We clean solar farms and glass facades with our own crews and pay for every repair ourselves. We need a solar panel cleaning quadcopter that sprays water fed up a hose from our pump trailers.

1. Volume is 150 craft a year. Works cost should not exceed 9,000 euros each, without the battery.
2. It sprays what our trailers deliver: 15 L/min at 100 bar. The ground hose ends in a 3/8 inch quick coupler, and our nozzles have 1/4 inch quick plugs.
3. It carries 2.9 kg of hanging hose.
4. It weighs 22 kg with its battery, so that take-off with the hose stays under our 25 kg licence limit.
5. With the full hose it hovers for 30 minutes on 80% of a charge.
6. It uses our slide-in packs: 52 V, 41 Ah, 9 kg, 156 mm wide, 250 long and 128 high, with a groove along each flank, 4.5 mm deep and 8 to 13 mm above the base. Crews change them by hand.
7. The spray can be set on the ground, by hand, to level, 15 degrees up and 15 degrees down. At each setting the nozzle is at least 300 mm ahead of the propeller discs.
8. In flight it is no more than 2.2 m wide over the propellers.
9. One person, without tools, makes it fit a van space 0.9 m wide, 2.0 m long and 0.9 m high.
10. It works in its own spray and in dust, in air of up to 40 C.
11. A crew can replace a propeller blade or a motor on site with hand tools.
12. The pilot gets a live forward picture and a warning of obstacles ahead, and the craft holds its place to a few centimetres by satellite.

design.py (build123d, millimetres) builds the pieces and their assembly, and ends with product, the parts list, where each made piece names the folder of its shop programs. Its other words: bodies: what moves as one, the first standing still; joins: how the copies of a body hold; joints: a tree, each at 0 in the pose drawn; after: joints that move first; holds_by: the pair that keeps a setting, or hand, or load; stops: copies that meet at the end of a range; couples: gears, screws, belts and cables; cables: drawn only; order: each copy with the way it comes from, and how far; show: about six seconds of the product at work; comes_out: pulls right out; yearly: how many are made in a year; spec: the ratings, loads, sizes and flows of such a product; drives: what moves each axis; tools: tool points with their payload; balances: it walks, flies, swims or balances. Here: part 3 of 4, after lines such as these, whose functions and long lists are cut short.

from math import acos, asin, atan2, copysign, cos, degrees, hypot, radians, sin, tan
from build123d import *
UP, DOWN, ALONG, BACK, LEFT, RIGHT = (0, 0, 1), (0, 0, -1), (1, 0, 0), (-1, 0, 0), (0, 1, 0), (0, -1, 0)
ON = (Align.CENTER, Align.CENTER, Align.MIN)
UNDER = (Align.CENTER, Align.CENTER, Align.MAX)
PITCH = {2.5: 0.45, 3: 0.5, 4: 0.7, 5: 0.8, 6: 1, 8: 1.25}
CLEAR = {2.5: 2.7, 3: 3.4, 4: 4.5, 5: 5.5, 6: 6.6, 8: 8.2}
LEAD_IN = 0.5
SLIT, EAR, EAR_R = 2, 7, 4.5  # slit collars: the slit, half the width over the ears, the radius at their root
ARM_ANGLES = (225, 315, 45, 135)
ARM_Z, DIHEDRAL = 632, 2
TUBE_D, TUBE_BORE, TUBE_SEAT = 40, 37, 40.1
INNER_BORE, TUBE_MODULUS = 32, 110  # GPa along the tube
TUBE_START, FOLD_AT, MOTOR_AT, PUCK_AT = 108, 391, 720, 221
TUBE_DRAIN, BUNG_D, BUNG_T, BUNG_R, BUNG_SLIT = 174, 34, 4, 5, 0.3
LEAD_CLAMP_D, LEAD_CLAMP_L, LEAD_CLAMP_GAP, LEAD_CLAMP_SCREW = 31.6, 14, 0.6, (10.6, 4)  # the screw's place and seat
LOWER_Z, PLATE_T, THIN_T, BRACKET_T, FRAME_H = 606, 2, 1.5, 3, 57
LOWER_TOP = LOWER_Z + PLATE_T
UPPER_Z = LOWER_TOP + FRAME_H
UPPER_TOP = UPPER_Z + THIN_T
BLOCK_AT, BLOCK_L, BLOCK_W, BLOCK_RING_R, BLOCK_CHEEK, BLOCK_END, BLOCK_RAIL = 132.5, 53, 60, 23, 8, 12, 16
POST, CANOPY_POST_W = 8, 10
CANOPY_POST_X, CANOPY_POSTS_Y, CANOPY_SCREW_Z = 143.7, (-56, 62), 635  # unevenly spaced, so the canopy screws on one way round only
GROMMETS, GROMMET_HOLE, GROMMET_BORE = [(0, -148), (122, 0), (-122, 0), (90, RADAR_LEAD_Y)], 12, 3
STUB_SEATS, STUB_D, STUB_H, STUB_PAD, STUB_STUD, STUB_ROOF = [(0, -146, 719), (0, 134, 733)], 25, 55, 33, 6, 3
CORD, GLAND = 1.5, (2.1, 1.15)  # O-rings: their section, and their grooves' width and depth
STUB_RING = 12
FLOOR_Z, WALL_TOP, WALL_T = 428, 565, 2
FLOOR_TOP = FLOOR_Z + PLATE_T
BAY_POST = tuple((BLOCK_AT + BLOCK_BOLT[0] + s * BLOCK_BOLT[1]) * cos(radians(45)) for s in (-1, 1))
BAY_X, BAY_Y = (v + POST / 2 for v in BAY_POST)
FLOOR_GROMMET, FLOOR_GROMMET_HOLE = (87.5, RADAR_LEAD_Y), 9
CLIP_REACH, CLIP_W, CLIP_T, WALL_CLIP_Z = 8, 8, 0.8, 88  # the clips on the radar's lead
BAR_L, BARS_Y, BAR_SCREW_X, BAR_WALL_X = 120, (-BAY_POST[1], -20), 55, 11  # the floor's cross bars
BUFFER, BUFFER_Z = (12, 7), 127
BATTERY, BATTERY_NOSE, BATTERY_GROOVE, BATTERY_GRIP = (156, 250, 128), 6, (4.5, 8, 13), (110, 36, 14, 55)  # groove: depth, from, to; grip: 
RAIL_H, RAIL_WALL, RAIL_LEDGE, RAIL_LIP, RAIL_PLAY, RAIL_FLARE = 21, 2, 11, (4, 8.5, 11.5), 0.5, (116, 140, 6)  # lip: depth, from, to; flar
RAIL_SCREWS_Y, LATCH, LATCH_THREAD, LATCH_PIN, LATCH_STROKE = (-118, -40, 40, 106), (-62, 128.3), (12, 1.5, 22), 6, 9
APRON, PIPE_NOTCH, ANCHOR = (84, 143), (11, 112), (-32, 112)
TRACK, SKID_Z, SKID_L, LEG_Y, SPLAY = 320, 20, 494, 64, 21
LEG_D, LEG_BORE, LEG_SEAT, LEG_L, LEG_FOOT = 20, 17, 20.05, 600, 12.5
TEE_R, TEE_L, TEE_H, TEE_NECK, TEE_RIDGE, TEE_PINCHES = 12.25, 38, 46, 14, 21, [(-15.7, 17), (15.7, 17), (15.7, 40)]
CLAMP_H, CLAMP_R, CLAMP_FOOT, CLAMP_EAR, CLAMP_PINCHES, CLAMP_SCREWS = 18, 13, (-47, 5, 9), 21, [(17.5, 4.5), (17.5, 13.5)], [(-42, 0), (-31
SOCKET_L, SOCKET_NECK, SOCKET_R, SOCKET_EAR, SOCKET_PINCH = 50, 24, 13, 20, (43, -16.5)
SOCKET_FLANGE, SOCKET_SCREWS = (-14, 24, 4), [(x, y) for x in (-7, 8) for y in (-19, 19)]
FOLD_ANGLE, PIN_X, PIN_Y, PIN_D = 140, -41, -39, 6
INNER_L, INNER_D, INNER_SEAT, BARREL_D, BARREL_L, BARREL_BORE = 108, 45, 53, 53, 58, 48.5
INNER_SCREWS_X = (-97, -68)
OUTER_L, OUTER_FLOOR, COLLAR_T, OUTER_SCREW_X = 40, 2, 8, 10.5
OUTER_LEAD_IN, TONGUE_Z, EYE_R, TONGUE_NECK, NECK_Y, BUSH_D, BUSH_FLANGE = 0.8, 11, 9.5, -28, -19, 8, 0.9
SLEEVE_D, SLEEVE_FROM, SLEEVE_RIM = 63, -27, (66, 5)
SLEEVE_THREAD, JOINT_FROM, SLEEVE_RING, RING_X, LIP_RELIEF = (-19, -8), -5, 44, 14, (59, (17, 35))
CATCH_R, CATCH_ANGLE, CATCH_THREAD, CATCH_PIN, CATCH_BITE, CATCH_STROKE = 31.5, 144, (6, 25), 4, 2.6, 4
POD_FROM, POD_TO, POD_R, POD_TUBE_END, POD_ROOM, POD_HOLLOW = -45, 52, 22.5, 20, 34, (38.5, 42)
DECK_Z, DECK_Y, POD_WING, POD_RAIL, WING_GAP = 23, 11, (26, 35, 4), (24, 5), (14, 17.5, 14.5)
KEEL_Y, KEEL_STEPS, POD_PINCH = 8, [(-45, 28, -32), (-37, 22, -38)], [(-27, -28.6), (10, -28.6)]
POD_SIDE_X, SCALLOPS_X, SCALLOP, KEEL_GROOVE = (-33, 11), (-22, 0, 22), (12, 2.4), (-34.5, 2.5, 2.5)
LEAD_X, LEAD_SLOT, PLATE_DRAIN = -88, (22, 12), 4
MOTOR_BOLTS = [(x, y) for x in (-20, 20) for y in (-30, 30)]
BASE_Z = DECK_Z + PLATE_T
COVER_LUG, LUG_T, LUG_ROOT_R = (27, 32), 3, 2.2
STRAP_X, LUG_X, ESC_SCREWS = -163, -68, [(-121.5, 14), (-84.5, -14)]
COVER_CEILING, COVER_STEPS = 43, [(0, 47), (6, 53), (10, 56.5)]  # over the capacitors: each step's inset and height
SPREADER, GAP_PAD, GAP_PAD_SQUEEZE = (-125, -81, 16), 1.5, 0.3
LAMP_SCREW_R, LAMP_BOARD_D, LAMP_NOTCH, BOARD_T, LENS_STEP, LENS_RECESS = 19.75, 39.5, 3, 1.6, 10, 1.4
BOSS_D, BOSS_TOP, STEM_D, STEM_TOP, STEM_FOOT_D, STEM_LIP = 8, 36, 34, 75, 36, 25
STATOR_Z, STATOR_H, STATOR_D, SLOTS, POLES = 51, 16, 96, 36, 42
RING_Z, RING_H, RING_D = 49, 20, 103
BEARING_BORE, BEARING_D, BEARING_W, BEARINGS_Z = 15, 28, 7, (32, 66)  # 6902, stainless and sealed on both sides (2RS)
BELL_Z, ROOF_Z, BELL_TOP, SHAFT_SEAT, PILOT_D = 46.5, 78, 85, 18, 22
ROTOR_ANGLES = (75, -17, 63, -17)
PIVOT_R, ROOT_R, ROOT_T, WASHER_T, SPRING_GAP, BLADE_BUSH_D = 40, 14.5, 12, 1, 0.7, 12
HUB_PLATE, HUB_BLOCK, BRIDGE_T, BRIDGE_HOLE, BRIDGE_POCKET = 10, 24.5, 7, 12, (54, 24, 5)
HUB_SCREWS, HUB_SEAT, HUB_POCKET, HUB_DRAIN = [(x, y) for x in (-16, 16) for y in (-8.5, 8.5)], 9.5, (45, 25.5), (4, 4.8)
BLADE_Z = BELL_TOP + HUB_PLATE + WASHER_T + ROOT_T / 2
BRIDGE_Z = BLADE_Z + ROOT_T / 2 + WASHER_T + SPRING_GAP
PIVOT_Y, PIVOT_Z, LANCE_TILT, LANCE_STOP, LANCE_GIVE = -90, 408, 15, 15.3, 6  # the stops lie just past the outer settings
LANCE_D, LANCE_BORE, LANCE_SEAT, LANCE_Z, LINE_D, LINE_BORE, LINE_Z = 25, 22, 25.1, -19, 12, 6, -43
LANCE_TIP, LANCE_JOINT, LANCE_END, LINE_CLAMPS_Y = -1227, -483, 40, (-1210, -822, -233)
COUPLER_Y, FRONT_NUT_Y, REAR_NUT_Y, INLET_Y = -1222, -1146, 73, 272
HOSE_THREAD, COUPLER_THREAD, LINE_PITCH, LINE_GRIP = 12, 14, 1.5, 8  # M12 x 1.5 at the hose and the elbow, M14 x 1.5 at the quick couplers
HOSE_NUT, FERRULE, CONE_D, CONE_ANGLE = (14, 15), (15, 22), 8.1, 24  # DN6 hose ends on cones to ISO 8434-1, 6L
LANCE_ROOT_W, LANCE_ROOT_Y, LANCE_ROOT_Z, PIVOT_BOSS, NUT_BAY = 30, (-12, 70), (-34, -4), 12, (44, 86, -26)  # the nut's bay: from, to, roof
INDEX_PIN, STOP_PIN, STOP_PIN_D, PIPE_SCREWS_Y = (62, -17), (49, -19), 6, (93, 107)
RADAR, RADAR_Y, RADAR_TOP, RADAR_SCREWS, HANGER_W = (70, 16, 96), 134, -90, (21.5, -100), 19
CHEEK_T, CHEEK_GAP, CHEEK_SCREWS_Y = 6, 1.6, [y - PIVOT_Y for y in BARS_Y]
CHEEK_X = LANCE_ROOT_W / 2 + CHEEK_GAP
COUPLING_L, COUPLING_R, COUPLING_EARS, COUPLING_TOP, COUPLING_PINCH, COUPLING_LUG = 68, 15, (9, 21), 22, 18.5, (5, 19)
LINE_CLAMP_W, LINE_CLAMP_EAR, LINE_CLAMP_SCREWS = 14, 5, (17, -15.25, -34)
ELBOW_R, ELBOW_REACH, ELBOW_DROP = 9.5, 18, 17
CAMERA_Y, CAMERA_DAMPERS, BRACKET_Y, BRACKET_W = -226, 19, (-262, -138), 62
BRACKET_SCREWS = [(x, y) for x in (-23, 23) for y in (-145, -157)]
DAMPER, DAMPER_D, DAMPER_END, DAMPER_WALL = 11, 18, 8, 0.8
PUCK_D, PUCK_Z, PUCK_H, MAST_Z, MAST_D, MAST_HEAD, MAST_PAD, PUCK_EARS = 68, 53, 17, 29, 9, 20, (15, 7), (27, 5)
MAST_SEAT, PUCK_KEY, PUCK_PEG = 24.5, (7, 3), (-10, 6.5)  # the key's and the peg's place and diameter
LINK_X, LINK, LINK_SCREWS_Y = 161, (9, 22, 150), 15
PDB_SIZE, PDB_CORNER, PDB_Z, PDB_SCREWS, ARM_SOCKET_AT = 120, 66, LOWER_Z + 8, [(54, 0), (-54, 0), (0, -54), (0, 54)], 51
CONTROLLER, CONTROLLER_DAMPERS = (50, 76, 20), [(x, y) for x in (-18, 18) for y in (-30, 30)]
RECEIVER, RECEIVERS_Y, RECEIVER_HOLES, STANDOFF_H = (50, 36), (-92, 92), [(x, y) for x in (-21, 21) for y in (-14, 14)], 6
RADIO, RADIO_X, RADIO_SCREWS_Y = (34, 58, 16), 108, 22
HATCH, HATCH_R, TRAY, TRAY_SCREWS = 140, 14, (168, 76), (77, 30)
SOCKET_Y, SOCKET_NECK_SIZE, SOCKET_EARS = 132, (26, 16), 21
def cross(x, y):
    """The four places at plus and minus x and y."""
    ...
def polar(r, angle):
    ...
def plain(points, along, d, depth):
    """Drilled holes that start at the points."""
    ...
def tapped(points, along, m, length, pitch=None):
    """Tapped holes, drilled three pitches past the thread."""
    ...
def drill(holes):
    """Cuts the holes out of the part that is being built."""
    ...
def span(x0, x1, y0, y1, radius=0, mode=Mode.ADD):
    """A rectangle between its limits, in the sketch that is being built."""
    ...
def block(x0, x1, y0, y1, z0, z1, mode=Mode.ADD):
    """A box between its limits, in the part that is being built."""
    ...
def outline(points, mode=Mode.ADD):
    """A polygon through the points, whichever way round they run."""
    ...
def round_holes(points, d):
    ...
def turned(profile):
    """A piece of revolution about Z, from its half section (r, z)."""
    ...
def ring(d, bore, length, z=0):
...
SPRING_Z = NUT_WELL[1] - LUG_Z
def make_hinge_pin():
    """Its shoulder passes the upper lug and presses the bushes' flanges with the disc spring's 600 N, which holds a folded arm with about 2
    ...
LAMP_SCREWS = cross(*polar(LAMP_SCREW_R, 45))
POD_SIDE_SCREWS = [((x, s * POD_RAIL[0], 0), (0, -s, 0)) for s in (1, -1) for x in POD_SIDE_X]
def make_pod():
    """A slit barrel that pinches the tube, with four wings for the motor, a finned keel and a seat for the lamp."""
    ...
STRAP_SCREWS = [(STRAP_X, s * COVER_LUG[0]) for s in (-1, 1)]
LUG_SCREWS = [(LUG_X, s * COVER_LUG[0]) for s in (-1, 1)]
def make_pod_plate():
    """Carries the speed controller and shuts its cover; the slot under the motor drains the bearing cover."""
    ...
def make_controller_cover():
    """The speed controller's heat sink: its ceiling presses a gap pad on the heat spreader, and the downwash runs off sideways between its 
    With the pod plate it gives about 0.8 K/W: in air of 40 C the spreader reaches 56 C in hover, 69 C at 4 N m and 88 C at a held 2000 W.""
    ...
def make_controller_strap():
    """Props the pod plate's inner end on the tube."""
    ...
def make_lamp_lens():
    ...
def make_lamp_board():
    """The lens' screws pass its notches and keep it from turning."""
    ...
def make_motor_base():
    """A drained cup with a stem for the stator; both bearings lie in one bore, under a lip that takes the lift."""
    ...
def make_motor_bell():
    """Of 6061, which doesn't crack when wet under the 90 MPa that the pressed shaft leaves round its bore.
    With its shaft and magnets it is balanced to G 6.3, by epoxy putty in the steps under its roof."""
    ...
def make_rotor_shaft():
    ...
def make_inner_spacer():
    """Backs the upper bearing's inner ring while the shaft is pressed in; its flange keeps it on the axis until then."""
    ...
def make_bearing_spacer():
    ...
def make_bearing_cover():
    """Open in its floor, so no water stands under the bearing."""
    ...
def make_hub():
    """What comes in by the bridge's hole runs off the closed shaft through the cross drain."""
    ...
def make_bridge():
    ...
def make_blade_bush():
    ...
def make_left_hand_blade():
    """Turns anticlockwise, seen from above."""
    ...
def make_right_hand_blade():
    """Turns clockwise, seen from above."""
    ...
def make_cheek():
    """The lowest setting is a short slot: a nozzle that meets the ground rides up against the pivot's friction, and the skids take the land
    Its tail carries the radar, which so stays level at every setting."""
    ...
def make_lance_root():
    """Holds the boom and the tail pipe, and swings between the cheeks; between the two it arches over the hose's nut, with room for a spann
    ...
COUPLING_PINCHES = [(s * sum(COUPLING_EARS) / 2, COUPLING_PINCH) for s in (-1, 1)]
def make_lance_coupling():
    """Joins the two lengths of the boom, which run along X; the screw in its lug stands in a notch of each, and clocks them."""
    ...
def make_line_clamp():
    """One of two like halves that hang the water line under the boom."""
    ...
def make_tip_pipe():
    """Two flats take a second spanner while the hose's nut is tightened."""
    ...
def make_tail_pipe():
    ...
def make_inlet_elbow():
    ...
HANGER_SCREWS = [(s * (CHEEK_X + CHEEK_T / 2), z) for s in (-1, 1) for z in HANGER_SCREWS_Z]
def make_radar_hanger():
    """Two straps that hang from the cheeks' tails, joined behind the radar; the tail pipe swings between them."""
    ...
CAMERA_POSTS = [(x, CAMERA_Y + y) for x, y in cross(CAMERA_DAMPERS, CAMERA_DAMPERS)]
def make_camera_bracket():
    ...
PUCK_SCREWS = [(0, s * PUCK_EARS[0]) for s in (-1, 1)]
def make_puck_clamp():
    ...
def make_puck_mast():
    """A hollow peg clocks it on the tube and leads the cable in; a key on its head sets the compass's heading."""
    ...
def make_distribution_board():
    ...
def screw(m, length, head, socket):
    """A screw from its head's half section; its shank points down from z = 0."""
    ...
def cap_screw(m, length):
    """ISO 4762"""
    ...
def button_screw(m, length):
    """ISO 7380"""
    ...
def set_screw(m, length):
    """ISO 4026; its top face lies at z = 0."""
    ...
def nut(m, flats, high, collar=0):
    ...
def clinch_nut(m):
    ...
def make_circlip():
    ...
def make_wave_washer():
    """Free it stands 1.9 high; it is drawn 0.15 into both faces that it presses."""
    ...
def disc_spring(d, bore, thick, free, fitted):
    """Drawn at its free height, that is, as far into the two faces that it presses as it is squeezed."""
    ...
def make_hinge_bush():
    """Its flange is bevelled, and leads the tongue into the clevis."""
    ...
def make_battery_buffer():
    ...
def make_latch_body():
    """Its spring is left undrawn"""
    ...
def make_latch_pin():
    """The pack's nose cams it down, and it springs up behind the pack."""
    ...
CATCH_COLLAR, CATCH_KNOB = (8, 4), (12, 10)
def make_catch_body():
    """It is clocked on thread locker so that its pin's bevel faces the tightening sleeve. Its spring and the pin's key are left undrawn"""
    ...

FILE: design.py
def make_catch_pin():
    """The notches ride over its bevel as the sleeve is tightened; its square back stops them until the knob is pulled."""
    r, tip, knob, (d, high), bevel = CATCH_PIN / 2, BARREL_L + SLEEVE_FROM + CATCH_BITE, -CATCH_COLLAR[1], CATCH_KNOB, CATCH_BITE + LEAD_IN
    with BuildPart() as pin:
        add(turned([(0, tip), (r, tip), (r, knob), (d / 3, knob), (d / 3, knob - high / 2), (d / 2, knob - high + 3), (d / 2, knob - high + 1), (d / 2 - 1, knob - high), (0, knob - high)]))
        with BuildSketch(Plane.YZ):
            outline([(r - bevel, tip), (r + 1, tip), (r + 1, tip - bevel - 1)])
        extrude(amount=CATCH_PIN, both=True, mode=Mode.SUBTRACT)
    return pin.part


def grommet(hole):
    r = hole / 2
    return turned([(GROMMET_BORE / 2, -1.5), (r + 1.5, -1.5), (r + 1.5, 0), (r, 0), (r, PLATE_T), (r + 1.5, PLATE_T), (r + 1.5, PLATE_T + 1.5), (GROMMET_BORE / 2, PLATE_T + 1.5)])


CLIP_AXIS = GROMMET_BORE / 2 + CLIP_T


def make_cable_clip():
    """Its screw stands along Z, and the lead runs along Y."""
    with BuildPart() as clip:
        with BuildSketch(Plane.XZ):
            span(-CLIP_W / 2, CLIP_REACH, 0, 2 * CLIP_T)
            with Locations((CLIP_REACH, CLIP_AXIS)):
                Circle(CLIP_AXIS)
                Circle(GROMMET_BORE / 2, mode=Mode.SUBTRACT)
        extrude(amount=CLIP_W / 2, both=True)
        drill(plain([(0, 0, 0)], UP, CLEAR[3], 2 * CLIP_T))
    return clip.part


def make_lead_bush():
    """Lines the leads' way down through pod plate and tube; their XT60 plug passes it."""
    with BuildPart() as bush:
        with BuildSketch(Plane.XY.offset(BASE_Z)):
            SlotOverall(*[size + 0.3 for size in LEAD_SLOT])
            SlotOverall(*[size - 2.4 for size in LEAD_SLOT], mode=Mode.SUBTRACT)
        extrude(amount=TUBE_BORE / 2 - 2 - BASE_Z)
    return bush.part


def make_damper():
    """A thin, vented silicone ball with an M3 stud below and an M3 hole above. On four of them 90 g swing at 19 Hz upright and 11 Hz sideways,
    well under the rotors' 30 Hz and the blades' 61."""
    end, cap, boss = DAMPER_END / 2, 1.2, (2.4, 5.8)
    with BuildPart() as damper:
        with BuildSketch(Plane.XZ):
            with Locations((0, DAMPER / 2)):
                SlotOverall(DAMPER_D, DAMPER)
                SlotOverall(DAMPER_D - 2 * DAMPER_WALL, DAMPER - 2 * DAMPER_WALL, mode=Mode.SUBTRACT)
            span(0, end, 0, cap)
            span(0, end, DAMPER - cap, DAMPER)
            span(0, boss[0], DAMPER - boss[1], DAMPER)
            span(0, 1.5, -5, 0)
            span(0, 1.5, DAMPER - 5, DAMPER, mode=Mode.SUBTRACT)
            split(bisect_by=Plane.YZ)
        revolve(axis=Axis.Z)
        drill(plain([(DAMPER_D / 2, 0, DAMPER / 2)], BACK, 1.5, 2 * DAMPER_WALL))
    return damper.part


def make_hose_anchor():
    with BuildPart() as eye:
        Cylinder(3, 10, align=ON)
        Cylinder(8, 5, align=UNDER)
        with Locations(Location((0, 0, -14), (0, 90, 0))):
            Torus(10.5, 3)
    return eye.part


STOP_PIN_L = 45


def make_stop_pin():
    """ISO 8752, as it sits in its hole."""
    r = STOP_PIN_D / 2
    with BuildPart() as pin:
        add(turned([(r - 1.2, 0), (r - 0.4, 0), (r, 1.2), (r, STOP_PIN_L - 1.2), (r - 0.4, STOP_PIN_L), (r - 1.2, STOP_PIN_L)]))
        block(0, r, -0.2, 0.2, 0, STOP_PIN_L, Mode.SUBTRACT)
    return pin.part


LOCK_PIN_L = 57  # a grip of 50 and the tip that holds the balls


def make_lock_pin():
    """Two balls, which its button lets in, keep it from sliding out; they are left undrawn"""
    return turned([(0, -LOCK_PIN_L), (2.4, -LOCK_PIN_L), (3, 1 - LOCK_PIN_L), (3, 0), (5.5, 0), (5.5, 3), (4, 6), (4, 12), (8, 15), (8, 19), (3, 19), (3, 22), (0, 22)])


# Bought units

def carbon(d, bore, length, holes=()):
    """A ground tube along Z, cut, chamfered and drilled by its maker; holes are (place along it, side, diameter)."""
    with BuildPart() as tube:
        add(turned([(bore / 2, 0), (d / 2 - LEAD_IN, 0), (d / 2, LEAD_IN), (d / 2, length - LEAD_IN), (d / 2 - LEAD_IN, length), (bore / 2, length)]))
        drill([hole for z, side, size in holes for hole in plain([(0, 0, z)], side, size, d)])
    return tube.part


INNER_TUBE_L = FOLD_AT - INNER_L + INNER_SEAT - TUBE_START
OUTER_TUBE_L = MOTOR_AT + POD_TUBE_END - FOLD_AT - OUTER_FLOOR


def inner_tube(*more):
    """Holes for the cross screws of root block and hinge, and a drain underneath."""
    screws = [(FOLD_AT + x - TUBE_START, side, 3.1) for x in INNER_SCREWS_X for side in (ALONG, BACK)]
    return carbon(TUBE_D, INNER_BORE, INNER_TUBE_L, [*screws, (BLOCK_ON_ARM - TUBE_START, RIGHT, 4.1), (TUBE_DRAIN - TUBE_START, ALONG, 3), *more])


def make_inner_tube():
    return inner_tube()


def make_puck_tube():
    """Arm 1's inner tube, with a hole for the mast's peg."""
    return inner_tube((PUCK_AT + PUCK_PEG[0] - TUBE_START, BACK, PUCK_PEG[1]))

def make_outer_tube():
    """Holes for the cross screws of hinge and pod, and a slot on top for the leads."""
    motor = OUTER_TUBE_L - POD_TUBE_END
    screws = [(OUTER_SCREW_X - OUTER_FLOOR, side, 3.1) for side in (ALONG, BACK)] + [(motor + x, side, 4.1) for x in POD_SIDE_X for side in (LEFT, RIGHT)]
    blank = carbon(TUBE_D, TUBE_BORE, OUTER_TUBE_L, screws)
    with BuildPart() as tube:
        add(blank)
        with BuildSketch(Plane((0, 0, motor + LEAD_X), x_dir=UP, z_dir=BACK)):
            SlotOverall(*LEAD_SLOT)
        extrude(amount=TUBE_D, mode=Mode.SUBTRACT)
    return tube.part


def boom(length):
    """One length of the lance, with half a hole at z = 0 for the coupling's screw."""
    return carbon(LANCE_D, LANCE_BORE, length, [(0, ALONG, 4.1)])


def make_stator_core():
    with BuildPart() as core:
        with BuildSketch():
            Circle(STATOR_D / 2)
            Circle(STATOR_D / 2 - 1.5, mode=Mode.SUBTRACT)
            with PolarLocations(STATOR_D / 2, SLOTS, 180 / SLOTS):
                Rectangle(5, 2, mode=Mode.SUBTRACT)
            with PolarLocations(40, SLOTS):
                Rectangle(14, 2.6)
            Circle(34.5)
            with PolarLocations(26, 6):
                SlotOverall(20, 11, rotation=90, mode=Mode.SUBTRACT)
            Circle(STEM_D / 2, mode=Mode.SUBTRACT)
        extrude(amount=STATOR_H)
    return core.part


def make_stator_winding():
    with BuildPart() as winding:
        with PolarLocations(40.5, SLOTS), Locations((0, 0, STATOR_H / 2)):
            Box(11, 5.6, STATOR_H + 6)
            Box(11, 2.6, STATOR_H, mode=Mode.SUBTRACT)
        add(ring(80, 72, 1.5, -4))
    return winding.part


def make_magnet_ring():
    with BuildPart() as rotor:
        with BuildSketch():
            Circle(RING_D / 2)
            Circle(STATOR_D / 2 + 0.5, mode=Mode.SUBTRACT)
            with PolarLocations(STATOR_D / 2 + 1, POLES):
                Rectangle(2.4, 1.2, mode=Mode.SUBTRACT)
        extrude(amount=RING_H)
    return rotor.part


ESC_SPAN, ESC_T, PHASE_Z, PHASE_PLUG = (-166, -72, 18), 7.5, BASE_Z + 9, (15, 20, 8.6)  # MR60
SPREADER_TOP = COVER_CEILING - GAP_PAD + GAP_PAD_SQUEEZE


def make_speed_controller():
    """A potted board, the power stage with its heat spreader on top, three capacitors and the motor's socket; its other leads leave underneath."""
    with BuildPart() as esc:
        with BuildSketch(Plane.XY.offset(BASE_Z)):
            span(*ESC_SPAN[:2], -ESC_SPAN[2], ESC_SPAN[2], 4)
        extrude(amount=ESC_T)
        with BuildSketch(Plane.XY.offset(BASE_Z + ESC_T)):
            span(*SPREADER[:2], -SPREADER[2], SPREADER[2])
            round_holes(ESC_SCREWS, 9)
        extrude(amount=SPREADER_TOP - BASE_Z - ESC_T)
        with Locations(*[Location((ESC_SPAN[0] + 22, y, BASE_Z + 12), (0, 90, 0)) for y in (-11, 0, 11)]):
            Cylinder(5, 32)
        block(ESC_SPAN[1] - 8, ESC_SPAN[1], -14, 14, BASE_Z, BASE_Z + 14)
        drill(plain([(x, y, BASE_Z) for x, y in ESC_SCREWS], UP, CLEAR[3], ESC_T))
    return esc.part


def make_gap_pad():
    """Drawn at its free thickness, that is, as far into the cover's ceiling as it is squeezed."""
    with BuildPart() as pad:
        block(*SPREADER[:2], -SPREADER[2], SPREADER[2], SPREADER_TOP, SPREADER_TOP + GAP_PAD)
    return pad.part


def make_phase_plug():
    length, width, high = PHASE_PLUG
    with BuildPart() as plug:
        block(ESC_SPAN[1], ESC_SPAN[1] + length, -width / 2, width / 2, PHASE_Z - high / 2, PHASE_Z + high / 2)
        chamfer(plug.edges().filter_by(Axis.X).group_by(Axis.Y)[0], 2)
    return plug.part


def case(size, radius, holes, z=0):
    """A unit's housing with rounded edges and its tapped holes."""
    with BuildPart() as unit:
        with BuildSketch(Plane.XY.offset(z)):
            RectangleRounded(*size[:2], radius)
        extrude(amount=size[2])
        chamfer(unit.edges().group_by(Axis.Z)[-1], 1.2)
        drill(holes)
    return unit.part


CONTROLLER_HOLES = tapped([(x, y, 0) for x, y in CONTROLLER_DAMPERS], UP, 3, 6)
RADIO_HOLES = tapped([(0, s * RADIO_SCREWS_Y, 0) for s in (-1, 1)], UP, 3, 6)
CAMERA_BASE, CAMERA_HEAD = (52, 52, 20), (58, 42)
CAMERA_HOLES = tapped([(x, y, 0) for x, y in cross(CAMERA_DAMPERS, CAMERA_DAMPERS)], DOWN, 3, 6)


def make_flight_controller():
    """The inertial sensors lie in the raised block; spare keyed ports stand in a row at each end."""
    with BuildPart() as controller:
        add(case(CONTROLLER, 4, CONTROLLER_HOLES))
        add(case((38, 38, 12), 3, [], CONTROLLER[2]))
        with Locations((0, 0, CONTROLLER[2])), GridLocations(13, 56, 3, 2):
            Box(10, 4.5, 5, align=UNDER, mode=Mode.SUBTRACT)
    return controller.part


def make_radio():
    with BuildPart() as radio:
        add(case(RADIO, 3, RADIO_HOLES))
        with Locations((0, 0, RADIO[2])), GridLocations(4, 0, 7, 1):
            Box(2, RADIO[1], 4, align=UNDER, mode=Mode.SUBTRACT)
    return radio.part


def make_receiver():
    with BuildPart() as receiver:
        with BuildSketch():
            RectangleRounded(*RECEIVER, 2)
            round_holes(RECEIVER_HOLES, 3.2)
        extrude(amount=BOARD_T)
        block(-12, 12, -9, 9, 0, 4.5)
        for s in (-1, 1):
            block(-6, 6, s * 12, s * RECEIVER[1] / 2, 0, 6.5)
    return receiver.part


def make_camera_base():
    """Its mounting plate stands out all round."""
    with BuildPart() as base:
        add(case(CAMERA_BASE, 8, [], -CAMERA_BASE[2]))
        add(case((BRACKET_W, BRACKET_W, BRACKET_T), 5, [], -BRACKET_T))
        drill(CAMERA_HOLES)
    return base.part


def make_camera_head():
    r, high = CAMERA_HEAD[0] / 2, CAMERA_HEAD[1]
    with BuildPart() as head:
        Cylinder(r, high, align=UNDER)
        fillet(head.edges().sort_by(Axis.Z)[0], 22)
        block(-r, r, -r, 6 - r, -high, -3, Mode.SUBTRACT)
        drill(plain([(0, -r, -19)], LEFT, 17, 9))
    return head.part


def make_camera_lens():
    return turned([(0, 0), (8.5, 0), (8.5, 3), (6, 4), (0, 4.6)])


PUCK_HOLES = tapped([(0, 0, 0)], UP, 4, 8) + plain([(PUCK_KEY[0], 0, 0)], UP, PUCK_KEY[1], PUCK_KEY[1] + 1)


def make_puck_base():
    with BuildPart() as puck:
        add(turned([(0, 0), (PUCK_D / 2 - 6, 0), (PUCK_D / 2 - 1, 3), (PUCK_D / 2, PUCK_H - 6), (0, PUCK_H - 6)]))
        drill(PUCK_HOLES)
    return puck.part


def make_puck_radome():
    return turned([(0, PUCK_H - 6), (PUCK_D / 2 - 3, PUCK_H - 6), (PUCK_D / 2 - 4, PUCK_H - 3), (PUCK_D / 2 - 10, PUCK_H - 1), (0, PUCK_H)])


def make_stub_antenna():
    r = STUB_D / 2
    return turned([(0, -10), (STUB_STUD / 2, -10), (STUB_STUD / 2, 0), (r, 0), (r, STUB_H - 1), (r - 1, STUB_H), (0, STUB_H)])


LINK_HOLES = tapped([(0, s * LINK_SCREWS_Y, 0) for s in (-1, 1)], UP, 3, 6)


def make_link_antenna():
    with BuildPart() as blade_antenna:
        add(case((13, 2 * LINK_SCREWS_Y + 8, 10), 3, LINK_HOLES))
        with BuildSketch():
            RectangleRounded(*LINK[:2], 2)
        extrude(amount=-LINK[2])
    return blade_antenna.part


RADAR_HOLES = tapped([(s * RADAR_SCREWS[0], RADAR_Y, RADAR_SCREWS[1]) for s in (-1, 1)], RIGHT, 3, 8)


def make_radar():
    with BuildPart() as radar:
        with BuildSketch(Plane.XY.offset(RADAR_TOP)):
            span(-RADAR[0] / 2, RADAR[0] / 2, RADAR_Y - RADAR[1], RADAR_Y, 3)
        extrude(amount=-RADAR[2])
        with BuildSketch(Plane.XZ.offset(-RADAR_Y)):
            with Locations(*[(s * RADAR_SCREWS[0], RADAR_TOP - RADAR[2]) for s in (-1, 1)]):
                Circle(10)
        extrude(amount=RADAR[1] - 5)
        drill(RADAR_HOLES)
    return radar.part


def make_battery():
    """A slide-in pack: a groove in each flank, a bevelled nose, and a handle at the rear, over which its leads leave."""
    (wide, long, high), (depth, z0, z1), (grip, reach, bar, at) = BATTERY, BATTERY_GROOVE, BATTERY_GRIP
    with BuildPart() as battery:
        Box(wide, long, high, align=ON)
        nose = battery.edges().group_by(Axis.Y)[0]
        chamfer(nose.filter_by(Axis.Z), BATTERY_NOSE)
        with BuildSketch(Plane.YZ):
            outline([(-long / 2, 0), (2 * LATCH_STROKE - long / 2, 0), (-long / 2, LATCH_STROKE)])
        extrude(amount=RAIL_X - RAIL_LEDGE, both=True, mode=Mode.SUBTRACT)
        for s in (-1, 1):
            block(s * wide / 2, s * (wide / 2 - depth), -long, long, z0, z1, Mode.SUBTRACT)
        with BuildSketch(Plane.XY.offset(at)):
            span(-grip / 2 - bar, grip / 2 + bar, 0, long / 2 + reach + bar, 2 * bar)
            span(-grip / 2, grip / 2, 0, long / 2 + reach, bar, Mode.SUBTRACT)
        extrude(amount=bar)
    return battery.part


SOCKET_THREADS = tapped([(s * SOCKET_EARS, 0, 0) for s in (-1, 1)], DOWN, 3, 6)
PLUG_Z, PLUG_FROM, PLUG_TO, SOCKET_TOP = -10, 16, 44, 24


def make_battery_socket():
    with BuildPart() as socket:
        block(-16, 16, -14, PLUG_FROM, 2 * PLUG_Z, 0)
        block(-SOCKET_EARS - 5, SOCKET_EARS + 5, -6, 6, -9, 0)
        with BuildSketch():
            RectangleRounded(*SOCKET_NECK_SIZE, 2)
        extrude(amount=SOCKET_TOP)
        drill(SOCKET_THREADS + plain([(s * 7, PLUG_FROM, PLUG_Z) for s in (-1, 1)], RIGHT, 7, 12))
    return socket.part


def make_battery_plug():
    with BuildPart() as plug:
        block(-16, 16, PLUG_FROM, PLUG_TO, PLUG_Z - 8, PLUG_Z + 7.5)
        chamfer(plug.edges().filter_by(Axis.Y).group_by(Axis.Z)[0], 3)
        with Locations(*[Plane((s * 7, PLUG_FROM, PLUG_Z), z_dir=RIGHT) for s in (-1, 1)]):
            Cylinder(3.5, 11, align=ON)
    return plug.part


ARM_PLUG = (15.6, 8.2, 15, 31)  # XT60: width, height, end of the socket, end of the plug


def keyed_shell(x0, x1):
    with BuildPart() as shell:
        block(x0, x1, -ARM_PLUG[0] / 2, ARM_PLUG[0] / 2, 0, ARM_PLUG[1])
        chamfer(shell.edges().filter_by(Axis.X).group_by(Axis.Y)[0], 2)
    return shell.part


def make_hose():
    length, r, (ferrule, crimp) = REAR_NUT_Y - FRONT_NUT_Y - 2 * HOSE_NUT[1], LINE_D / 2, FERRULE
    return turned([(LINE_BORE / 2, 0), (ferrule / 2, 0), (ferrule / 2, crimp), (r, crimp), (r, length - crimp), (ferrule / 2, length - crimp), (ferrule / 2, length), (LINE_BORE / 2, length)])


def make_hose_nut():
    """A swivel nut with the hose's nipple, which it draws into the pipe's cone."""
    bore, tip = LINE_BORE / 2 - 0.5, 3
    with BuildPart() as hose_nut:
        add(nut(2 * bore, *HOSE_NUT))
        drill(plain([(0, 0, 0)], UP, HOSE_THREAD, LINE_GRIP + 2.5))
        nose = CONE_D / 2 - tip * tan(radians(CONE_ANGLE / 2))
        add(turned([(bore, LINE_GRIP - tip), (nose, LINE_GRIP - tip), (CONE_D / 2, LINE_GRIP), (CONE_D / 2, HOSE_NUT[1]), (bore, HOSE_NUT[1])]))
    return hose_nut.part


COUPLER_L, NOZZLE_PLUG, NOZZLE_L, ORIFICE, INLET_L = 35, (11.7, 16), 11, 1.7, 23  # 1/4 inch quick plug
PLUG_SIDE = [(NOZZLE_PLUG[0] / 2 - groove, z) for groove, z in ((0, -NOZZLE_PLUG[1]), (0, -8), (1, -7), (1, -5), (0, -4), (0, 0))]  # the locking balls lie in its groove


def make_tip_coupler():
    return turned([(COUPLER_THREAD / 2, 0), (8.5, 0), (9.5, 1), (9.5, 11), (8, 12), (8, 14), (10, 14), (10, 19), (9.3, 20), (9.3, 27), (10, 28), (10, COUPLER_L - 2), (8, COUPLER_L - 2), (8, COUPLER_L),
                   *[(r, COUPLER_L + z) for r, z in PLUG_SIDE[::-1]], (3, COUPLER_L - NOZZLE_PLUG[1]), (3, LINE_GRIP + 2.5), (COUPLER_THREAD / 2, LINE_GRIP + 2.5)])


def make_nozzle():
    with BuildPart() as nozzle:
        r = NOZZLE_PLUG[0] / 2
        add(turned([(3, -NOZZLE_PLUG[1]), *PLUG_SIDE[:-1], (r, NOZZLE_L - 2), (ORIFICE / 2, NOZZLE_L - 2), (ORIFICE / 2, NOZZLE_L - 5), (3, NOZZLE_L - 8)]))
        block(-0.6, 0.6, -r, r, NOZZLE_L - 3, NOZZLE_L, Mode.SUBTRACT)
    return nozzle.part


def make_nozzle_guard():
    with BuildPart() as guard:
        with BuildSketch(Plane.XY.offset(NOZZLE_L)):
            Circle(14)
            with PolarLocations(17.5, 6):
                Circle(5.5, mode=Mode.SUBTRACT)
        extrude(amount=-5)
        with Locations((0, 0, 1)):
            Cylinder(10.5, NOZZLE_L - 1, align=ON)
        Cylinder(NOZZLE_PLUG[0] / 2, 3 * NOZZLE_L, mode=Mode.SUBTRACT)
    return guard.part


def make_inlet_coupler():
    return turned([(3, LINE_GRIP), (COUPLER_THREAD / 2, LINE_GRIP), (COUPLER_THREAD / 2, 0), (9.5, 0), (9.5, -3), (11.5, -4), (11.5, 1 - INLET_L), (10.5, -INLET_L), (7.5, -INLET_L), (7.5, -8), (3, -6)])


# Places

def facing(at, way):
    """The place of a screw, nut or tube whose Z points that way."""
    return Plane(at, z_dir=way).location


def heads(points, z, way=UP):
    return [facing((x, y, z), way) for x, y in points]


def each(frames, places):
    return [frame * place for frame in frames for place in places]


def pinch_heads(points, ear=EAR):
    return [facing((x, -ear, z), RIGHT) for x, z in points]


WORLD, HALF_TURNS = Location(), [Location(), Rot(0, 0, 180)]
ARMS = [Pos(0, 0, ARM_Z) * Rot(0, 0, a) * Rot(0, -DIHEDRAL, 0) for a in ARM_ANGLES]
FOLDS = each(ARMS, [Pos(FOLD_AT, 0, 0)])
PODS = each(ARMS, [Pos(MOTOR_AT, 0, 0)])
ROTORS = [pod * Rot(0, 0, spin - a) for pod, spin, a in zip(PODS, ROTOR_ANGLES, ARM_ANGLES)]
PIVOTS = each(ROTORS, [turn * Pos(PIVOT_R, 0, BLADE_Z) for turn in HALF_TURNS])
OUTWARD, UPRIGHT = Rot(0, 90, 0), Plane.YZ.location
CATCHES = each(FOLDS, [Plane(CATCH_AT, x_dir=(0, *polar(1, CATCH_ANGLE)), z_dir=ALONG).location])
SLEEVES = each(FOLDS, [Plane((0, 0, 0), x_dir=(0, *polar(1, CATCH_ANGLE)), z_dir=ALONG).location])
LEAD_CLAMPS = each(FOLDS, [Pos(INNER_SCREWS_X[1], 0, 0) * Rot(turn, 0, 0) for turn in (0, 180)])
LEGS = each(HALF_TURNS, [Pos(TRACK, y, SKID_Z) * Rot(0, -SPLAY, 0) * Rot(0, 0, 90) for y in (-LEG_Y, LEG_Y)])
LEG_SOCKETS, FLOOR_CLAMPS = (each(HALF_TURNS, [Pos(leg_x(z), y, z) for y in (-LEG_Y, LEG_Y)]) for z in (LOWER_Z, FLOOR_TOP))
END_WALL = Pos(0, -BAY_Y, FLOOR_TOP) * Rot(90, 0, 0)
SIDE_WALLS = each(HALF_TURNS, [Pos(BAY_X, 0, FLOOR_TOP) * Rot(0, 0, 90) * Rot(90, 0, 0)])
LANCE = Pos(0, PIVOT_Y, PIVOT_Z)
HANGER = LANCE * Pos(0, RADAR_Y + BRACKET_T, 0) * Rot(90, 0, 0)
CABLE_CLIPS = [frame * Pos(*at, 0) * Rot(180, 0, 0) for frame, at in ((SIDE_WALLS[0], WALL_CLIP), (HANGER, HANGER_SCREWS[-1]))]
COUPLING = LANCE * Pos(0, LANCE_JOINT, LANCE_Z) * Rot(0, 0, 90)
LINE_CLAMPS = [LANCE * Pos(0, y, LANCE_Z) for y in LINE_CLAMPS_Y]
NOZZLE = LANCE * facing((0, COUPLER_Y - COUPLER_L, LINE_Z), RIGHT)
PUCK = ARMS[0] * Pos(PUCK_AT, 0, 0)
CAMERA_Z = LOWER_Z - BRACKET_T - DAMPER
CAMERA_HEAD_Z = CAMERA_Z - CAMERA_BASE[2]
CONTROLLER_Z, RECEIVER_Z, PDB_TOP = UPPER_TOP + THIN_T + DAMPER, UPPER_Z + STANDOFF_H, PDB_Z + PLATE_T
ARM_SOCKETS = [Rot(0, 0, a) * Pos(ARM_SOCKET_AT, 0, PDB_TOP) for a in ARM_ANGLES]
BATTERY_Z = FLOOR_TOP + RAIL_H
ROOT_BLOCKS = [Rot(0, 0, a) * Pos(BLOCK_AT, 0, LOWER_TOP) for a in ARM_ANGLES]
PIVOT_SPRING = (18, 6.2, 0.8, 1.5, 1)  # diameter, bore, thickness, free and fitted height
LENS_X = POD_TO + BOARD_T - LENS_RECESS
BLADE_HANDS = [p for k, p in enumerate(PIVOTS) if k // 2 % 2 == 0], [p for k, p in enumerate(PIVOTS) if k // 2 % 2]


def copies(piece, places):
    return [place * piece for place in places]


if __name__ == "__main__":
    m3x6, m3x8, m3x14, m4x10 = button_screw(3, 6), button_screw(3, 8), cap_screw(3, 14), button_screw(4, 10)
    m3_nut, damper, hose_nut = nut(3, 5.5, 2.4, 4), make_damper(), make_hose_nut()
    tapping_screw = screw(2.9, 13, [(2.75, 0), (2.75, 1.2), (1.8, 2.4)], 2)
    assembly = Compound(children=[
        Pos(0, 0, LOWER_Z) * make_lower_plate(),  # Lower plate-1
        Pos(0, 0, UPPER_Z) * make_upper_plate(),  # Upper plate-1
        *copies(make_root_block(), ROOT_BLOCKS),  # Root block
        *copies(m4x10, each(ROOT_BLOCKS, [facing(BLOCK_KEY[1]["at"], RIGHT)])),  # Root cross screw
        *copies(cap_screw(4, 70), heads(ROOT_BOLTS, UPPER_TOP)),  # Root bolt
        *copies(clinch_nut(4), heads(ROOT_NUTS, LOWER_Z, DOWN)),  # Root nut
        *copies(make_canopy_post(), [Pos(x, y, LOWER_TOP) * HALF_TURNS[x < 0] for x, y in CANOPY_POSTS]),  # Canopy post
        *copies(m4x10, heads(CANOPY_POSTS, LOWER_Z, DOWN) + heads(CANOPY_POSTS, UPPER_TOP)),  # Post screw
        Pos(0, 0, LOWER_TOP) * make_gasket(),  # Gasket-1
        WORLD * make_canopy(),  # Canopy-1
        *copies(button_screw(3, 10), [facing((copysign(CANOPY_SIDE, x), y, CANOPY_SCREW_Z), (x, 0, 0)) for x, y in CANOPY_POSTS]),  # Canopy screw
        *copies(grommet(GROMMET_HOLE), heads(GROMMETS, LOWER_Z)),  # Grommet
        *copies(make_bay_post(), [Pos(x, y, FLOOR_TOP) for x, y in cross(*BAY_POST)]),  # Bay post
        Pos(0, 0, FLOOR_Z) * make_bay_floor(),  # Bay floor-1
        *copies(m4x10, heads(cross(*BAY_POST) + CLAMP_BOLTS, FLOOR_Z, DOWN)),  # Floor screw
        Pos(*FLOOR_GROMMET, FLOOR_Z) * grommet(FLOOR_GROMMET_HOLE),  # Floor grommet-1
        *copies(make_floor_bar(), [Pos(0, y, FLOOR_TOP) for y in BARS_Y]),  # Floor bar
        *copies(m3x8, heads(BAR_SCREWS, FLOOR_Z, DOWN)),  # Bar screw
        END_WALL * make_end_wall(),  # End wall-1
        *copies(make_side_wall(), SIDE_WALLS),  # Side wall
        *copies(m3x8, each(SIDE_WALLS, heads(SIDE_WALL_HOLES, WALL_T)) + each([END_WALL], heads(END_WALL_HOLES, WALL_T))),  # Wall screw
        *copies(make_cable_clip(), CABLE_CLIPS),  # Cable clip
        SIDE_WALLS[0] * Pos(*WALL_CLIP, WALL_T) * button_screw(3, 10),  # Clip screw-1
        CABLE_CLIPS[0] * Pos(0, 0, 2 * CLIP_T) * m3_nut,  # Clip nut-1
        END_WALL * facing((0, BUFFER_Z, 0), DOWN) * make_battery_buffer(),  # Battery buffer-1
        END_WALL * Pos(0, BUFFER_Z, WALL_T) * m3x6,  # Buffer screw-1
        Pos(0, 0, FLOOR_TOP) * make_right_battery_rail(),  # Right battery rail-1
        Pos(0, 0, FLOOR_TOP) * make_left_battery_rail(),  # Left battery rail-1
        *copies(tapping_screw, heads(RAIL_SCREWS, FLOOR_Z, DOWN)),  # Rail screw
        Pos(0, 0, BATTERY_Z) * make_battery(),  # Battery-1
        Pos(*LATCH, FLOOR_Z) * make_latch_body(),  # Latch body-1
        Pos(*LATCH, FLOOR_Z) * make_latch_pin(),  # Latch pin-1
        Pos(*LATCH, FLOOR_TOP + LATCH_SEAT) * nut(LATCH_THREAD[0], *LATCH_NUT),  # Latch nut-1
        Pos(*ANCHOR, FLOOR_Z) * make_hose_anchor(),  # Hose anchor-1
        Pos(*ANCHOR, FLOOR_TOP) * nut(6, 10, 5.2, 7),  # Anchor nut-1
        *copies(make_leg_socket(), LEG_SOCKETS),  # Leg socket
        *copies(clinch_nut(4), heads(SOCKET_NUTS, LOWER_TOP)),  # Socket nut
        *copies(cap_screw(4, 10), heads(SOCKET_NUTS, LOWER_Z - SOCKET_FLANGE[2], DOWN)),  # Socket screw
        *copies(carbon(LEG_D, LEG_BORE, LEG_L), each(LEGS, [Pos(0, 0, LEG_FOOT)])),  # Leg
        *copies(make_floor_clamp(), FLOOR_CLAMPS),  # Floor clamp
        *copies(make_skid_tee(), LEGS),  # Skid tee
        *copies(m3x14, each(LEG_SOCKETS, pinch_heads([on_leg(*SOCKET_PINCH)]))),  # Socket pinch screw
        *copies(m3x14, each(FLOOR_CLAMPS, pinch_heads(CLAMP_PINCHES))),  # Clamp pinch screw
        *copies(m3x14, each(LEGS, pinch_heads(TEE_PINCHES))),  # Tee pinch screw
        *copies(carbon(LEG_D, LEG_BORE, SKID_L), each(HALF_TURNS, [facing((TRACK, -SKID_L / 2, SKID_Z), LEFT)])),  # Skid
        *copies(make_skid_sleeve(), each(HALF_TURNS, [facing((TRACK, s * SKID_L / 2, SKID_Z), (0, -s, 0)) for s in (-1, 1)])),  # Skid sleeve
        ARMS[0] * Pos(TUBE_START, 0, 0) * OUTWARD * make_puck_tube(),  # Puck tube-1
        *copies(make_inner_tube(), each(ARMS[1:], [Pos(TUBE_START, 0, 0) * OUTWARD])),  # Inner tube
        *copies(make_tube_bung(), each(ARMS, [Pos(TUBE_START + 1, 0, 0) * UPRIGHT])),  # Tube bung
        *copies(make_arm_seal(), [Rot(0, 0, a) * Pos(SEAL_AT, 0, SEAL_AXIS) * UPRIGHT for a in ARM_ANGLES]),  # Arm seal
        *copies(make_inner_hinge(), FOLDS),  # Inner hinge
        *copies(button_screw(3, 4), each(FOLDS, [facing(at, -Vector(along)) for at, along in INNER_SCREWS[:2]])),  # Hinge cross screw
        *copies(button_screw(3, 10), each(FOLDS, [facing(at, -Vector(along)) for at, along in INNER_SCREWS[2:]])),  # Clamp cross screw
        *copies(make_lead_clamp(), LEAD_CLAMPS),  # Lead clamp
        *copies(tapping_screw, each(LEAD_CLAMPS, [Pos(0, *LEAD_CLAMP_SCREW)])),  # Lead clamp screw
        *copies(make_catch_body(), CATCHES),  # Catch body
        *copies(make_catch_pin(), CATCHES),  # Catch pin
        *copies(make_hinge_pin(), each(FOLDS, [Pos(PIN_X, PIN_Y, 0)])),  # Hinge pin
        *copies(disc_spring(*HINGE_SPRING), each(FOLDS, heads([(PIN_X, PIN_Y)], SPRING_Z, DOWN))),  # Hinge spring
        *copies(nut(5, 8, 4.7, 6.2), each(FOLDS, heads([(PIN_X, PIN_Y)], SPRING_Z - HINGE_SPRING[-1], DOWN))),  # Hinge nut
        *copies(make_outer_hinge(), FOLDS),  # Outer hinge
        *copies(make_hinge_bush(), each(FOLDS, [facing((PIN_X, PIN_Y, s * TONGUE_Z), (0, 0, s)) for s in (1, -1)])),  # Hinge bush
        *copies(set_screw(3, 8), each(FOLDS, [facing(at, -Vector(along)) * Pos(0, 0, -0.2) for at, along in OUTER_SCREWS])),  # Collar screw
        *copies(make_lead_guide(), each(FOLDS, [Pos(OUTER_SCREW_X, 0, 0)])),  # Lead guide
        *copies(make_lock_sleeve(), SLEEVES),  # Lock sleeve
        *copies(o_ring(SLEEVE_RING), each(FOLDS, [Pos(RING_X, 0, 0) * OUTWARD])),  # Sleeve ring
        *copies(make_outer_tube(), each(FOLDS, [Pos(OUTER_FLOOR, 0, 0) * OUTWARD])),  # Outer tube
        *copies(make_pod(), PODS),  # Pod
        *copies(cap_screw(4, 16), each(PODS, pinch_heads(POD_PINCH, KEEL_Y))),  # Pod pinch screw
        *copies(button_screw(4, 6), each(PODS, [facing(at, -Vector(along)) for at, along in POD_SIDE_SCREWS])),  # Pod cross screw
        *copies(make_pod_plate(), each(PODS, [Pos(0, 0, DECK_Z)])),  # Pod plate

        *copies(clinch_nut(3), each(PODS, heads(ESC_SCREWS + LUG_SCREWS, DECK_Z, DOWN))),  # Pod plate nut
        *copies(make_speed_controller(), PODS),  # Speed controller
        *copies(make_phase_plug(), PODS),  # Phase plug
        *copies(button_screw(3, 12), each(PODS, heads(ESC_SCREWS, BASE_Z + ESC_T))),  # Controller screw
        *copies(make_gap_pad(), PODS),  # Gap pad
        *copies(make_controller_cover(), PODS),  # Controller cover
        *copies(m3x8, each(PODS, heads(LUG_SCREWS, BASE_Z + LUG_T))),  # Cover screw
        *copies(make_controller_strap(), each(PODS, [Pos(STRAP_X, 0, 0)])),  # Controller strap
        *copies(tapping_screw, each(PODS, heads(STRAP_SCREWS, BASE_Z + LUG_T))),  # Strap screw
        *copies(make_lamp_board(), each(PODS, [Pos(POD_TO, 0, 0) * OUTWARD])),  # Lamp board
        *copies(make_lamp_lens(), each(PODS, [Pos(LENS_X, 0, 0) * OUTWARD])),  # Lamp lens
        *copies(cap_screw(2.5, 16), each(PODS, [facing((LENS_X + LENS_STEP, y, z), ALONG) for y, z in LAMP_SCREWS])),  # Lamp screw
        *copies(make_motor_base(), PODS),  # Motor base
        *copies(make_lead_bush(), each(PODS, [Pos(LEAD_X, 0, 0)])),  # Lead bush
        *copies(cap_screw(4, 16), each(PODS, heads(MOTOR_BOLTS, DECK_Z - POD_WING[2], DOWN))),  # Motor screw
        *copies(make_stator_core(), each(PODS, [Pos(0, 0, STATOR_Z)])),  # Stator core
        *copies(make_stator_winding(), each(PODS, [Pos(0, 0, STATOR_Z)])),  # Stator winding
        *copies(ring(BEARING_D, 19.7, BEARING_W), each(PODS, [Pos(0, 0, z) for z in BEARINGS_Z])),  # Bearing outer ring
        *copies(ring(19.2, BEARING_BORE, BEARING_W), each(PODS, [Pos(0, 0, z) for z in BEARINGS_Z])),  # Bearing inner ring
        *copies(make_bearing_spacer(), each(PODS, [Pos(0, 0, BEARINGS_Z[0] + BEARING_W)])),  # Bearing spacer
        *copies(make_inner_spacer(), each(PODS, [Pos(0, 0, BEARINGS_Z[0] + BEARING_W)])),  # Inner spacer
        *copies(make_bearing_cover(), each(PODS, [Pos(0, 0, BASE_Z)])),  # Bearing cover
        *copies(make_rotor_shaft(), ROTORS),  # Rotor shaft
        *copies(make_circlip(), each(ROTORS, [Pos(0, 0, BEARINGS_Z[0] - 1.05)])),  # Circlip
        *copies(make_motor_bell(), ROTORS),  # Motor bell
        *copies(make_magnet_ring(), each(ROTORS, [Pos(0, 0, RING_Z)])),  # Magnet ring
        *copies(make_hub(), each(ROTORS, [Pos(0, 0, BELL_TOP)])),  # Hub
        *copies(cap_screw(4, 16), each(ROTORS, heads(HUB_SCREWS, BELL_TOP + HUB_SEAT))),  # Hub screw
        *copies(make_blade_bush(), each(PIVOTS, [Pos(0, 0, -ROOT_T / 2 - WASHER_T)])),  # Blade bush
        *copies(ring(2 * ROOT_R - 1, BLADE_BUSH_D + 0.2, WASHER_T), each(PIVOTS, [Pos(0, 0, -ROOT_T / 2 - WASHER_T), Pos(0, 0, ROOT_T / 2)])),  # Blade washer
        *copies(make_wave_washer(), each(PIVOTS, [Pos(0, 0, ROOT_T / 2 + WASHER_T)])),  # Wave washer
        *copies(make_left_hand_blade(), BLADE_HANDS[0]),  # Left hand blade
        *copies(make_right_hand_blade(), BLADE_HANDS[1]),  # Right hand blade
        *copies(make_bridge(), each(ROTORS, [Pos(0, 0, BRIDGE_Z)])),  # Bridge
        *copies(cap_screw(8, 30), each(PIVOTS, [Pos(0, 0, BRIDGE_Z + BRIDGE_T - BLADE_Z)])),  # Blade bolt
        *copies(make_cheek(), [LANCE * Pos(x, 0, 0) for x in (CHEEK_X, -CHEEK_X - CHEEK_T)]),  # Cheek
        *copies(button_screw(3, 16), heads(CHEEK_BOLTS, FLOOR_TOP + POST)),  # Cheek screw
        LANCE * facing((CHEEK_X + CHEEK_T, 0, 0), ALONG) * cap_screw(6, 55),  # Pivot bolt-1
        LANCE * facing((-CHEEK_X - CHEEK_T, 0, 0), BACK) * disc_spring(*PIVOT_SPRING),  # Pivot spring-1
        LANCE * facing((-CHEEK_X - CHEEK_T - PIVOT_SPRING[-1], 0, 0), BACK) * nut(6, 10, 5.2, 7),  # Pivot nut-1
        *copies(ring(2 * PIVOT_BOSS, 6.4, CHEEK_GAP), [LANCE * facing((s * LANCE_ROOT_W / 2, 0, 0), (s, 0, 0)) for s in (1, -1)]),  # Pivot washer
        LANCE * make_lance_root(),  # Lance root-1
        LANCE * facing((-STOP_PIN_L / 2, *STOP_PIN), ALONG) * make_stop_pin(),  # Stop pin-1
        LANCE * facing((CHEEK_X + CHEEK_T, *INDEX_PIN), ALONG) * make_lock_pin(),  # Lock pin-1
        COUPLING * Plane((0, 0, 0), x_dir=RIGHT, z_dir=ALONG).location * boom(LANCE_END - LANCE_JOINT),  # Rear boom-1
        COUPLING * Plane((0, 0, 0), x_dir=RIGHT, z_dir=BACK).location * boom(LANCE_JOINT - LANCE_TIP),  # Front boom-1
        COUPLING * make_lance_coupling(),  # Lance coupling-1
        *copies(m3x14, each([COUPLING], pinch_heads(COUPLING_PINCHES))),  # Coupling screw
        COUPLING * facing((0, -COUPLING_LUG[1], 0), RIGHT) * button_screw(4, 8),  # Boom screw-1
        *copies(make_line_clamp(), each(LINE_CLAMPS, HALF_TURNS)),  # Line clamp
        *copies(cap_screw(3, 16), each(LINE_CLAMPS, [facing((LINE_CLAMP_EAR, 0, z), ALONG) for z in LINE_CLAMP_SCREWS])),  # Line clamp screw
        *copies(m3_nut, each(LINE_CLAMPS, [facing((-LINE_CLAMP_EAR, 0, z), BACK) for z in LINE_CLAMP_SCREWS])),  # Line clamp nut
        LANCE * facing((0, FRONT_NUT_Y + HOSE_NUT[1], LINE_Z), LEFT) * make_hose(),  # Hose-1
        LANCE * Pos(0, FRONT_NUT_Y, LINE_Z) * Rot(-90, 0, 0) * hose_nut,  # Front hose nut-1
        LANCE * Pos(0, REAR_NUT_Y, LINE_Z) * Rot(90, 0, 0) * hose_nut,  # Rear hose nut-1
        LANCE * facing((0, FRONT_NUT_Y + LINE_GRIP, LINE_Z), RIGHT) * make_tip_pipe(),  # Tip pipe-1
        LANCE * facing((0, REAR_NUT_Y - LINE_GRIP, LINE_Z), LEFT) * make_tail_pipe(),  # Tail pipe-1
        *copies(button_screw(4, 5), [LANCE * facing((LINE_D / 2 + 5, y, LINE_Z), ALONG) for y in PIPE_SCREWS_Y]),  # Pipe set screw
        LANCE * facing((0, COUPLER_Y, LINE_Z), RIGHT) * make_tip_coupler(),  # Tip coupler-1
        NOZZLE * make_nozzle(),  # Nozzle-1
        NOZZLE * make_nozzle_guard(),  # Nozzle guard-1
        LANCE * Pos(0, INLET_Y, LINE_Z) * make_inlet_elbow(),  # Inlet elbow-1
        LANCE * Pos(0, INLET_Y, LINE_Z - ELBOW_DROP) * make_inlet_coupler(),  # Inlet coupler-1
        HANGER * make_radar_hanger(),  # Radar hanger-1
        *copies(button_screw(3, 12), each([HANGER], heads(HANGER_SCREWS[:-1], 0, DOWN)) + [CABLE_CLIPS[1] * Pos(0, 0, 2 * CLIP_T)]),  # Hanger screw
        LANCE * make_radar(),  # Radar-1
        *copies(m3x8, [LANCE * facing((s * RADAR_SCREWS[0], RADAR_Y + BRACKET_T, RADAR_SCREWS[1]), LEFT) for s in (-1, 1)]),  # Radar screw
        Pos(0, 0, LOWER_Z - BRACKET_T) * make_camera_bracket(),  # Camera bracket-1
        *copies(clinch_nut(3), heads(BRACKET_SCREWS, LOWER_TOP)),  # Bracket nut
        *copies(m3x8, heads(BRACKET_SCREWS, LOWER_Z - BRACKET_T, DOWN)),  # Bracket screw
        *copies(damper, heads(CAMERA_POSTS, CAMERA_Z) + heads(CONTROLLER_DAMPERS, CONTROLLER_Z, DOWN)),  # Damper
        *copies(m3x6, heads(CAMERA_POSTS, LOWER_Z) + heads(CONTROLLER_DAMPERS, UPPER_TOP, DOWN)),  # Damper screw
        Pos(0, CAMERA_Y, CAMERA_Z) * make_camera_base(),  # Camera base-1
        Pos(0, CAMERA_Y, CAMERA_HEAD_Z) * make_camera_head(),  # Camera head-1
        facing((0, CAMERA_Y - CAMERA_HEAD[0] / 2 + 9, CAMERA_HEAD_Z - 19), RIGHT) * make_camera_lens(),  # Camera lens-1
        PUCK * make_puck_clamp(),  # Puck clamp-1
        *copies(cap_screw(3, 16), each([PUCK], heads(PUCK_SCREWS, -PUCK_EARS[1], DOWN))),  # Puck clamp screw
        *copies(m3_nut, each([PUCK], heads(PUCK_SCREWS, PUCK_EARS[1]))),  # Puck clamp nut
        PUCK * make_puck_mast(),  # Puck mast-1
        PUCK * facing((0, 0, MAST_SEAT), DOWN) * cap_screw(4, 35),  # Mast screw-1
        PUCK * Pos(0, 0, PUCK_Z) * make_puck_base(),  # Puck base-1
        PUCK * Pos(0, 0, PUCK_Z) * make_puck_radome(),  # Puck radome-1
        *copies(make_stub_antenna(), [Pos(at) for at in STUB_SEATS]),  # Stub antenna
        *copies(o_ring(STUB_RING), [Pos(x, y, z - GLAND[1] / 2) for x, y, z in STUB_SEATS]),  # Antenna ring
        *copies(nut(6, 10, 3), [facing((x, y, z - STUB_ROOF), DOWN) for x, y, z in STUB_SEATS]),  # Antenna nut
        *copies(make_link_antenna(), each(HALF_TURNS, [Pos(LINK_X, 0, LOWER_TOP)])),  # Link antenna
        *copies(m3x6, heads(cross(LINK_X, LINK_SCREWS_Y), LOWER_Z, DOWN)),  # Link screw
        Pos(0, 0, PDB_Z) * make_distribution_board(),  # Distribution board-1
        *copies(ring(CLINCH_HOLE[3], 3, PDB_Z - LOWER_Z), heads(PDB_SCREWS, LOWER_Z)),  # Board standoff
        *copies(m3x6, heads(PDB_SCREWS, PDB_TOP)),  # Board screw
        *copies(keyed_shell(-2, ARM_PLUG[2]), ARM_SOCKETS),  # Arm socket
        *copies(keyed_shell(*ARM_PLUG[2:]), ARM_SOCKETS),  # Arm plug
        Pos(0, SOCKET_Y, LOWER_Z) * make_battery_socket(),  # Battery socket-1
        Pos(0, SOCKET_Y, LOWER_Z) * make_battery_plug(),  # Battery plug-1
        *copies(m3x6, heads([(s * SOCKET_EARS, SOCKET_Y) for s in (-1, 1)], LOWER_TOP)),  # Battery socket screw
        Pos(0, 0, UPPER_TOP) * make_controller_tray(),  # Controller tray-1
        *copies(clinch_nut(3), heads(cross(*TRAY_SCREWS), UPPER_Z, DOWN)),  # Tray nut
        *copies(m3x6, heads(cross(*TRAY_SCREWS), UPPER_TOP + THIN_T)),  # Tray screw
        Pos(0, 0, CONTROLLER_Z) * make_flight_controller(),  # Flight controller-1
        *copies(make_receiver(), [Pos(0, y, RECEIVER_Z) for y in RECEIVERS_Y]),  # Receiver
        *copies(ring(CLINCH_HOLE[3], 3, STANDOFF_H), heads(RECEIVER_POSTS, UPPER_Z)),  # Receiver standoff
        *copies(m3x6, heads(RECEIVER_POSTS, RECEIVER_Z + BOARD_T)),  # Receiver screw
        Pos(RADIO_X, 0, UPPER_TOP) * make_radio(),  # Radio-1
        *copies(m3x6, heads([(RADIO_X, s * RADIO_SCREWS_Y) for s in (-1, 1)], UPPER_Z, DOWN)),  # Radio screw
    ])


# The product

def made(name, material, finish, **more):
    return {name: {"folder": name.lower().replace(" ", "_"), "material": material, "finish": finish, **more}}


def bought(what, *names, **more):
    return {name: {"bought": what, **more} for name in names}


def thread(male, d, start, end, pitch=None):
    return {"male": male, "d": d, "pitch": pitch or PITCH[d], "from": start, "to": end}


def threads(holes):
    return [thread(False, h["tap"], h["at"], tuple(Vector(h["at"]) + Vector(h["along"]) * h["tap_depth"]), h.get("pitch")) for h in holes if "tap" in h]


def carbon_tube(name, d, bore, length, lay_up=""):
    return bought(f"roll-wrapped carbon tube {d} x {bore}, {length} long{lay_up}", name, material="carbon fibre", finish="#2b2b2d plastic", grams=round((d * d - bore * bore) * length * 0.00122))


def of(name, k, count=1):
    """The copies of that piece on arm, leg or side k, counted from 0."""
    return [f"{name}-{k * count + i + 1}" for i in range(count)]


def one(name, k):
    return f"{name}-{k + 1}"


def blade_copy(k, i):
    return f"{'Right' if k % 2 else 'Left'} hand blade-{k // 2 * 2 + i + 1}"


def inner_tube_copy(k):
    return f"Inner tube-{k}" if k else "Puck tube-1"


def point(frame, at=(0, 0, 0)):
    return [round(v, 3) for v in (frame * Pos(at)).position]


def way(frame, along):
    return [round(v, 6) for v in (frame * Pos(along)).position - frame.position]


def put(names, along=None, travel=30, frame=WORLD):
    return {"put": [names] if isinstance(names, str) else names, **({"from": way(frame, along), "travel": travel} if along else {})}


def cable(d, finish, *runs):
    """A cable along runs of (body, frame, corner, corner, ...), each corner rounded to over three diameters."""
    corners = [(body, Vector(point(frame, at))) for body, frame, *points in runs for at in points]
    headings = [(b[1] - a[1]).normalized() for a, b in zip(corners, corners[1:])]
    through = [(*corners[0], headings[0])]
    for (body, at), before, after in zip(corners[1:], headings, headings[1:]):
        cut = 3.3 * d * tan(radians(before.get_angle(after)) / 2)
        through += [(body, at - before * cut, before), (body, at + after * cut, after)] if cut > 0.5 else [(body, at, after)]
    return {"d": d, "finish": finish, "through": [[body, [round(v, 2) for v in at], [round(v, 4) for v in to]] for body, at, to in [*through, (*corners[-1], headings[-1])]]}


ALU, STRONG_ALU, STAINLESS, BLACK, BLACK_PLASTIC = "aluminium 6061-T6", "aluminium 7075-T6", "stainless steel 304", "#26272a anodised", "#232325 plastic"
FOUR = range(4)
ESC = "sensorless speed controller 14S 80 A, potted, cooled from the top, limited to 61 A a phase and 2700 rpm, with coiled PUR leads, motor plug and short-proof 12 V lamp output"
CATCH = f"spring latch M{CATCH_THREAD[0]} x {CATCH_THREAD[1]} with knob and keyed, bevelled pin {CATCH_PIN}, stroke {CATCH_STROKE}"
ARM_LAY_UP = f", fibres mostly lengthwise, {TUBE_MODULUS} GPa"
HOSE = "crimped pressure hose DN6 250 bar, M12x1.5 swivel nuts with 24 degree cones"

PIECES = {
    **made("Lower plate", ALU, BLACK), **made("Upper plate", ALU, BLACK), **made("Root block", ALU, BLACK), **made("Canopy post", ALU, BLACK),
